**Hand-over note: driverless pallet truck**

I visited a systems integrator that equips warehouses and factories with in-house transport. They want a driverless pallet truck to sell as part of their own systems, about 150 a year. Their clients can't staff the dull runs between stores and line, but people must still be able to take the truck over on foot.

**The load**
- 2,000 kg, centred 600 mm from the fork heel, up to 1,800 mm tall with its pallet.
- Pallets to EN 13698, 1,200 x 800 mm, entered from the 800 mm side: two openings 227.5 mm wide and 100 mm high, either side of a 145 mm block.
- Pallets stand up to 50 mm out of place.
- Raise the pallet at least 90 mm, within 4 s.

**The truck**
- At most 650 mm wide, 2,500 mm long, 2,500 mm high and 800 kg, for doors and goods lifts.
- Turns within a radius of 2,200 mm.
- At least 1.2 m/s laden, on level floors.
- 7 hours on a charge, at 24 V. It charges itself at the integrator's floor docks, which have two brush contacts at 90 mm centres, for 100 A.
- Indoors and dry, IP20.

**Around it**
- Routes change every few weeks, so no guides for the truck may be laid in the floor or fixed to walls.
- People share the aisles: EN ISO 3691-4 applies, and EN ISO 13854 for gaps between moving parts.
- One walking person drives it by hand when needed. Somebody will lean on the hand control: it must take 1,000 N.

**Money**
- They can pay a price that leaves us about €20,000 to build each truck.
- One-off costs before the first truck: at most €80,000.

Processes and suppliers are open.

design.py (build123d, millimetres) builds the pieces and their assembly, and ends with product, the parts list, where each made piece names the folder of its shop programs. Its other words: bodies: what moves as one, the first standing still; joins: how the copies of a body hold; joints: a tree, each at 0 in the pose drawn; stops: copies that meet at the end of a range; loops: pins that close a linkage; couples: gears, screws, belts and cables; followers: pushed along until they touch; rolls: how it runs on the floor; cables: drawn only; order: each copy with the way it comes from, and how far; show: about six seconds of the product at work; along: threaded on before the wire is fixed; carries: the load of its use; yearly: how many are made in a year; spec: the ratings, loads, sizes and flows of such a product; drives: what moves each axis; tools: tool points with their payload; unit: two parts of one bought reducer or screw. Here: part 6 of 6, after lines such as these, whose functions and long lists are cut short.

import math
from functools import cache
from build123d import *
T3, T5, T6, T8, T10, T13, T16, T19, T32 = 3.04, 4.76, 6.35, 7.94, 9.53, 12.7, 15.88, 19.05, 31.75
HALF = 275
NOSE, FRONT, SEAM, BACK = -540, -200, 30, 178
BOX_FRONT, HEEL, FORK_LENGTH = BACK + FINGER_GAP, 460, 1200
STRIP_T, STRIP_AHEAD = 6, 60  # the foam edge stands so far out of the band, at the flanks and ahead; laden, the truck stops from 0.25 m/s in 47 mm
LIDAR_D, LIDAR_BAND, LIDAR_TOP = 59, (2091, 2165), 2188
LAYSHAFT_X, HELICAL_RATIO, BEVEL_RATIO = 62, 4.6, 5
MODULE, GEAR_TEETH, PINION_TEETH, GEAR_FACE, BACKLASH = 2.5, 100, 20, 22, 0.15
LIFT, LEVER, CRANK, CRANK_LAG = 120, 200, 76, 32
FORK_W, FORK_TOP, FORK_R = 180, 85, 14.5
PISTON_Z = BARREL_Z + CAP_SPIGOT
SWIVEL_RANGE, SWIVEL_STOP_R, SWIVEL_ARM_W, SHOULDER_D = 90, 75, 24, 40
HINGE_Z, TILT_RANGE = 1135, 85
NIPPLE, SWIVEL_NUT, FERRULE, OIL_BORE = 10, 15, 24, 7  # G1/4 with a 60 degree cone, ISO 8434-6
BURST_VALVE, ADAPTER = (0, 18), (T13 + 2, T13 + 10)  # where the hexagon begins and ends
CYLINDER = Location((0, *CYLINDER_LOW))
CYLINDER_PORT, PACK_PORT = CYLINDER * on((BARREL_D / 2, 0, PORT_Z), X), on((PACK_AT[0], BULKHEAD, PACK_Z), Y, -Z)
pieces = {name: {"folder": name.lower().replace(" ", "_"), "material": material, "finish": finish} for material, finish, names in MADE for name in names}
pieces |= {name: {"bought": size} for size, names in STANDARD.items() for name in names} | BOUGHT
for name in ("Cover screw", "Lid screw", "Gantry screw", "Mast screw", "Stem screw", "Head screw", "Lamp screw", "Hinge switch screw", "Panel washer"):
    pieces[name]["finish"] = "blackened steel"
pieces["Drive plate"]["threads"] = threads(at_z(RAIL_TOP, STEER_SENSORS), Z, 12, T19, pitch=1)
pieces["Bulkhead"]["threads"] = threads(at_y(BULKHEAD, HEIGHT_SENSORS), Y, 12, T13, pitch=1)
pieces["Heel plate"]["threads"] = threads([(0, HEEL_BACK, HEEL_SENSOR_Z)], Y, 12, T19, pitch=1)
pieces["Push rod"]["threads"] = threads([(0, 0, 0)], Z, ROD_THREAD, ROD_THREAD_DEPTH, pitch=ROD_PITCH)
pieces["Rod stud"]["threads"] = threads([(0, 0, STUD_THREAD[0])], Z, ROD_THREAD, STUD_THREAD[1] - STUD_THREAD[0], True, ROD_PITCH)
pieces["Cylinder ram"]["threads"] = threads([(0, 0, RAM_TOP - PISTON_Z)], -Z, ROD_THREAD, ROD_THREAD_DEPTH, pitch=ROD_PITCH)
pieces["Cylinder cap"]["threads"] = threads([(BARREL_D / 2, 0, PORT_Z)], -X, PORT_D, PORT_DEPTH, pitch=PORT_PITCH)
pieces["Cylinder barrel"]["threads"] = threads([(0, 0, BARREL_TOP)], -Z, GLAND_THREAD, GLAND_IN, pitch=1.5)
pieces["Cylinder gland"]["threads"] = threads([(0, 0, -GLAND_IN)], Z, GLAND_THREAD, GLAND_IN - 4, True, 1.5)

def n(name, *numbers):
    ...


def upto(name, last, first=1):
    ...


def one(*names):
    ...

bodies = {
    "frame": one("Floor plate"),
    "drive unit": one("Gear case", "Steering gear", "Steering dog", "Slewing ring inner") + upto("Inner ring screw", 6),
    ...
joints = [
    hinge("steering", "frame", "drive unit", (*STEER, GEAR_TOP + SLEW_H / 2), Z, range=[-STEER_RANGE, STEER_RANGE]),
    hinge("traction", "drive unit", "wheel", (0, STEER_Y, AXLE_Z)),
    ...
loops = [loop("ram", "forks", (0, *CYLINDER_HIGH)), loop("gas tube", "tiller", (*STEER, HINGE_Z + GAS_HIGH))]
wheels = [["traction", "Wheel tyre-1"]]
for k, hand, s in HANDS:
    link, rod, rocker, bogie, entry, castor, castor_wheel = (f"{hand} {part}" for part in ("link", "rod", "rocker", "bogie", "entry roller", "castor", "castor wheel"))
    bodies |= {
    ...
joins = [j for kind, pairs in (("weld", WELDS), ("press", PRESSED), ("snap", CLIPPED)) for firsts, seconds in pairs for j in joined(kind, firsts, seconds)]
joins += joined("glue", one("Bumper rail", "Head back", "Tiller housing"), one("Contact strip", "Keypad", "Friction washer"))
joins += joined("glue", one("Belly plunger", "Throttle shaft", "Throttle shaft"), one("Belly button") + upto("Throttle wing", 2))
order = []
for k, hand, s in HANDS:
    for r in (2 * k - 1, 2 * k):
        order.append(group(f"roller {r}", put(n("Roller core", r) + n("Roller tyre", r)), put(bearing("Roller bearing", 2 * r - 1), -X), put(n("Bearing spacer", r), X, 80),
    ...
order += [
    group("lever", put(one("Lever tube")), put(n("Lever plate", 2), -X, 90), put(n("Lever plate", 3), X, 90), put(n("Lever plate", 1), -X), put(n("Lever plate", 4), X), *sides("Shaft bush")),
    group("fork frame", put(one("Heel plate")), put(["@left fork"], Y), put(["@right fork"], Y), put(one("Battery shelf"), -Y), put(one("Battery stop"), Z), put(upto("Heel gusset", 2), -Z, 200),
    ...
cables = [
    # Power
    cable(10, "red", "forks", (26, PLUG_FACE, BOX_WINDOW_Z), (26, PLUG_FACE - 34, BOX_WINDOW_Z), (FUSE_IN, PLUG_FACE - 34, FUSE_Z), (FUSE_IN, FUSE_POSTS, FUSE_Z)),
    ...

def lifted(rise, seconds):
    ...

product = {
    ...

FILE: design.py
    "pieces": pieces,
    "bodies": bodies,
    "joins": joins,
    "joints": joints,
    "loops": loops,
    "couples": [
        {"follows": "pinion", "drive": "steering", "ratio": -GEAR_TEETH / PINION_TEETH, "between": one("Steering pinion", "Steering gear")},
        {"follows": "steering encoder", "drive": "steering", "ratio": -GEAR_TEETH / PINION_TEETH, "between": one("Steering encoder pinion", "Steering gear")},
        {"follows": "layshaft", "drive": "traction", "ratio": BEVEL_RATIO, "between": one("Gear layshaft", "Gear output"), "unit": True},
        {"follows": "rotor", "drive": "layshaft", "ratio": -HELICAL_RATIO, "between": one("Gear input", "Gear layshaft"), "unit": True},
    ],
    "followers": [{"joint": "hinge plunger", "between": one("Hinge plunger", "Tiller lug"), "toward": 1}],
    "stops": [
        {"joint": "lift", "at": 0, "between": one("Cylinder ram", "Cylinder cap")},
        {"joint": "lift", "at": LIFT, "between": one("Cylinder ram", "Cylinder gland")},
        {"joint": "tiller", "at": 0, "between": one("Tiller stem", "Tiller stop")},
        {"joint": "tiller", "at": TILT_RANGE, "between": one("Tiller stem", "Tiller lug")},
        {"joint": "tiller swivel", "at": -SWIVEL_RANGE, "between": one("Swivel arm", "Swivel stop")},
        {"joint": "tiller swivel", "at": SWIVEL_RANGE, "between": one("Swivel arm") + n("Swivel stop", 2)},
    ],
    "drives": [
        {"joint": "traction", "by": one("Traction motor", "Traction rotor"), "rated": 108, "peak": 320, "speed": 700, "brake": True, "with": "steering"},
        {"joint": "steering", "by": one("Steering motor", "Steering shaft"), "rated": 300, "peak": 500, "speed": 60},
        {"joint": "lift", "by": one("Cylinder barrel", "Cylinder ram"), "rated": 27000, "peak": 31000, "speed": 50, "brake": True},  # the check valve holds it
    ],
    "tools": [{"on": "Fork-2", "at": [0, HEEL + 600, FORK_TOP], "payload_kg": 2000}],
    "rolls": {"along": [0, 1, 0], "wheels": wheels, "driven_by": "traction"},
    "carries": [{"on": upto("Fork", 2), "newtons": 19620}],
    "cables": cables,
    "order": order,
    "show": [
        {"move": {"traction": -360}, "seconds": 1.4},
        *[lifted(LIFT * k / 6, 0.22) for k in range(1, 7)],
        {"move": {"traction": 0}, "seconds": 1.4},
        {"move": {"steering": 80, "tiller": 50, "tiller swivel": 60}, "seconds": 1},
        {"move": {"steering": 0, "tiller": 0, "tiller swivel": 0}, "seconds": 1},
        *[lifted(LIFT * k / 6, 0.18) for k in range(5, -1, -1)],
    ],
    "spec": {
        "grams": 700000, "size": [2 * (HALF + T8 + STRIP_T), HEEL + FORK_LENGTH - NOSE + STRIP_AHEAD, LIDAR_TOP], "volts": 24, "ip": 20, "run_hours": 7,
        "work": [{"drive": "lift", "by": "fluid", "out": "lift", "travel": LIFT, "newtons": 19620, "rated": 27000}],
        "loads": [{"in": "Cylinder barrel-1", "bar": 160}],
        "flows": [{"of": "oil", "bar": 160, "bore": 6, "in": list((CYLINDER_PORT * Location((0, 0, BURST_VALVE[1] + FERRULE))).position),
                   "out": list((CYLINDER * Location((0, 0, PISTON_Z - 1))).position)}],
    },
}
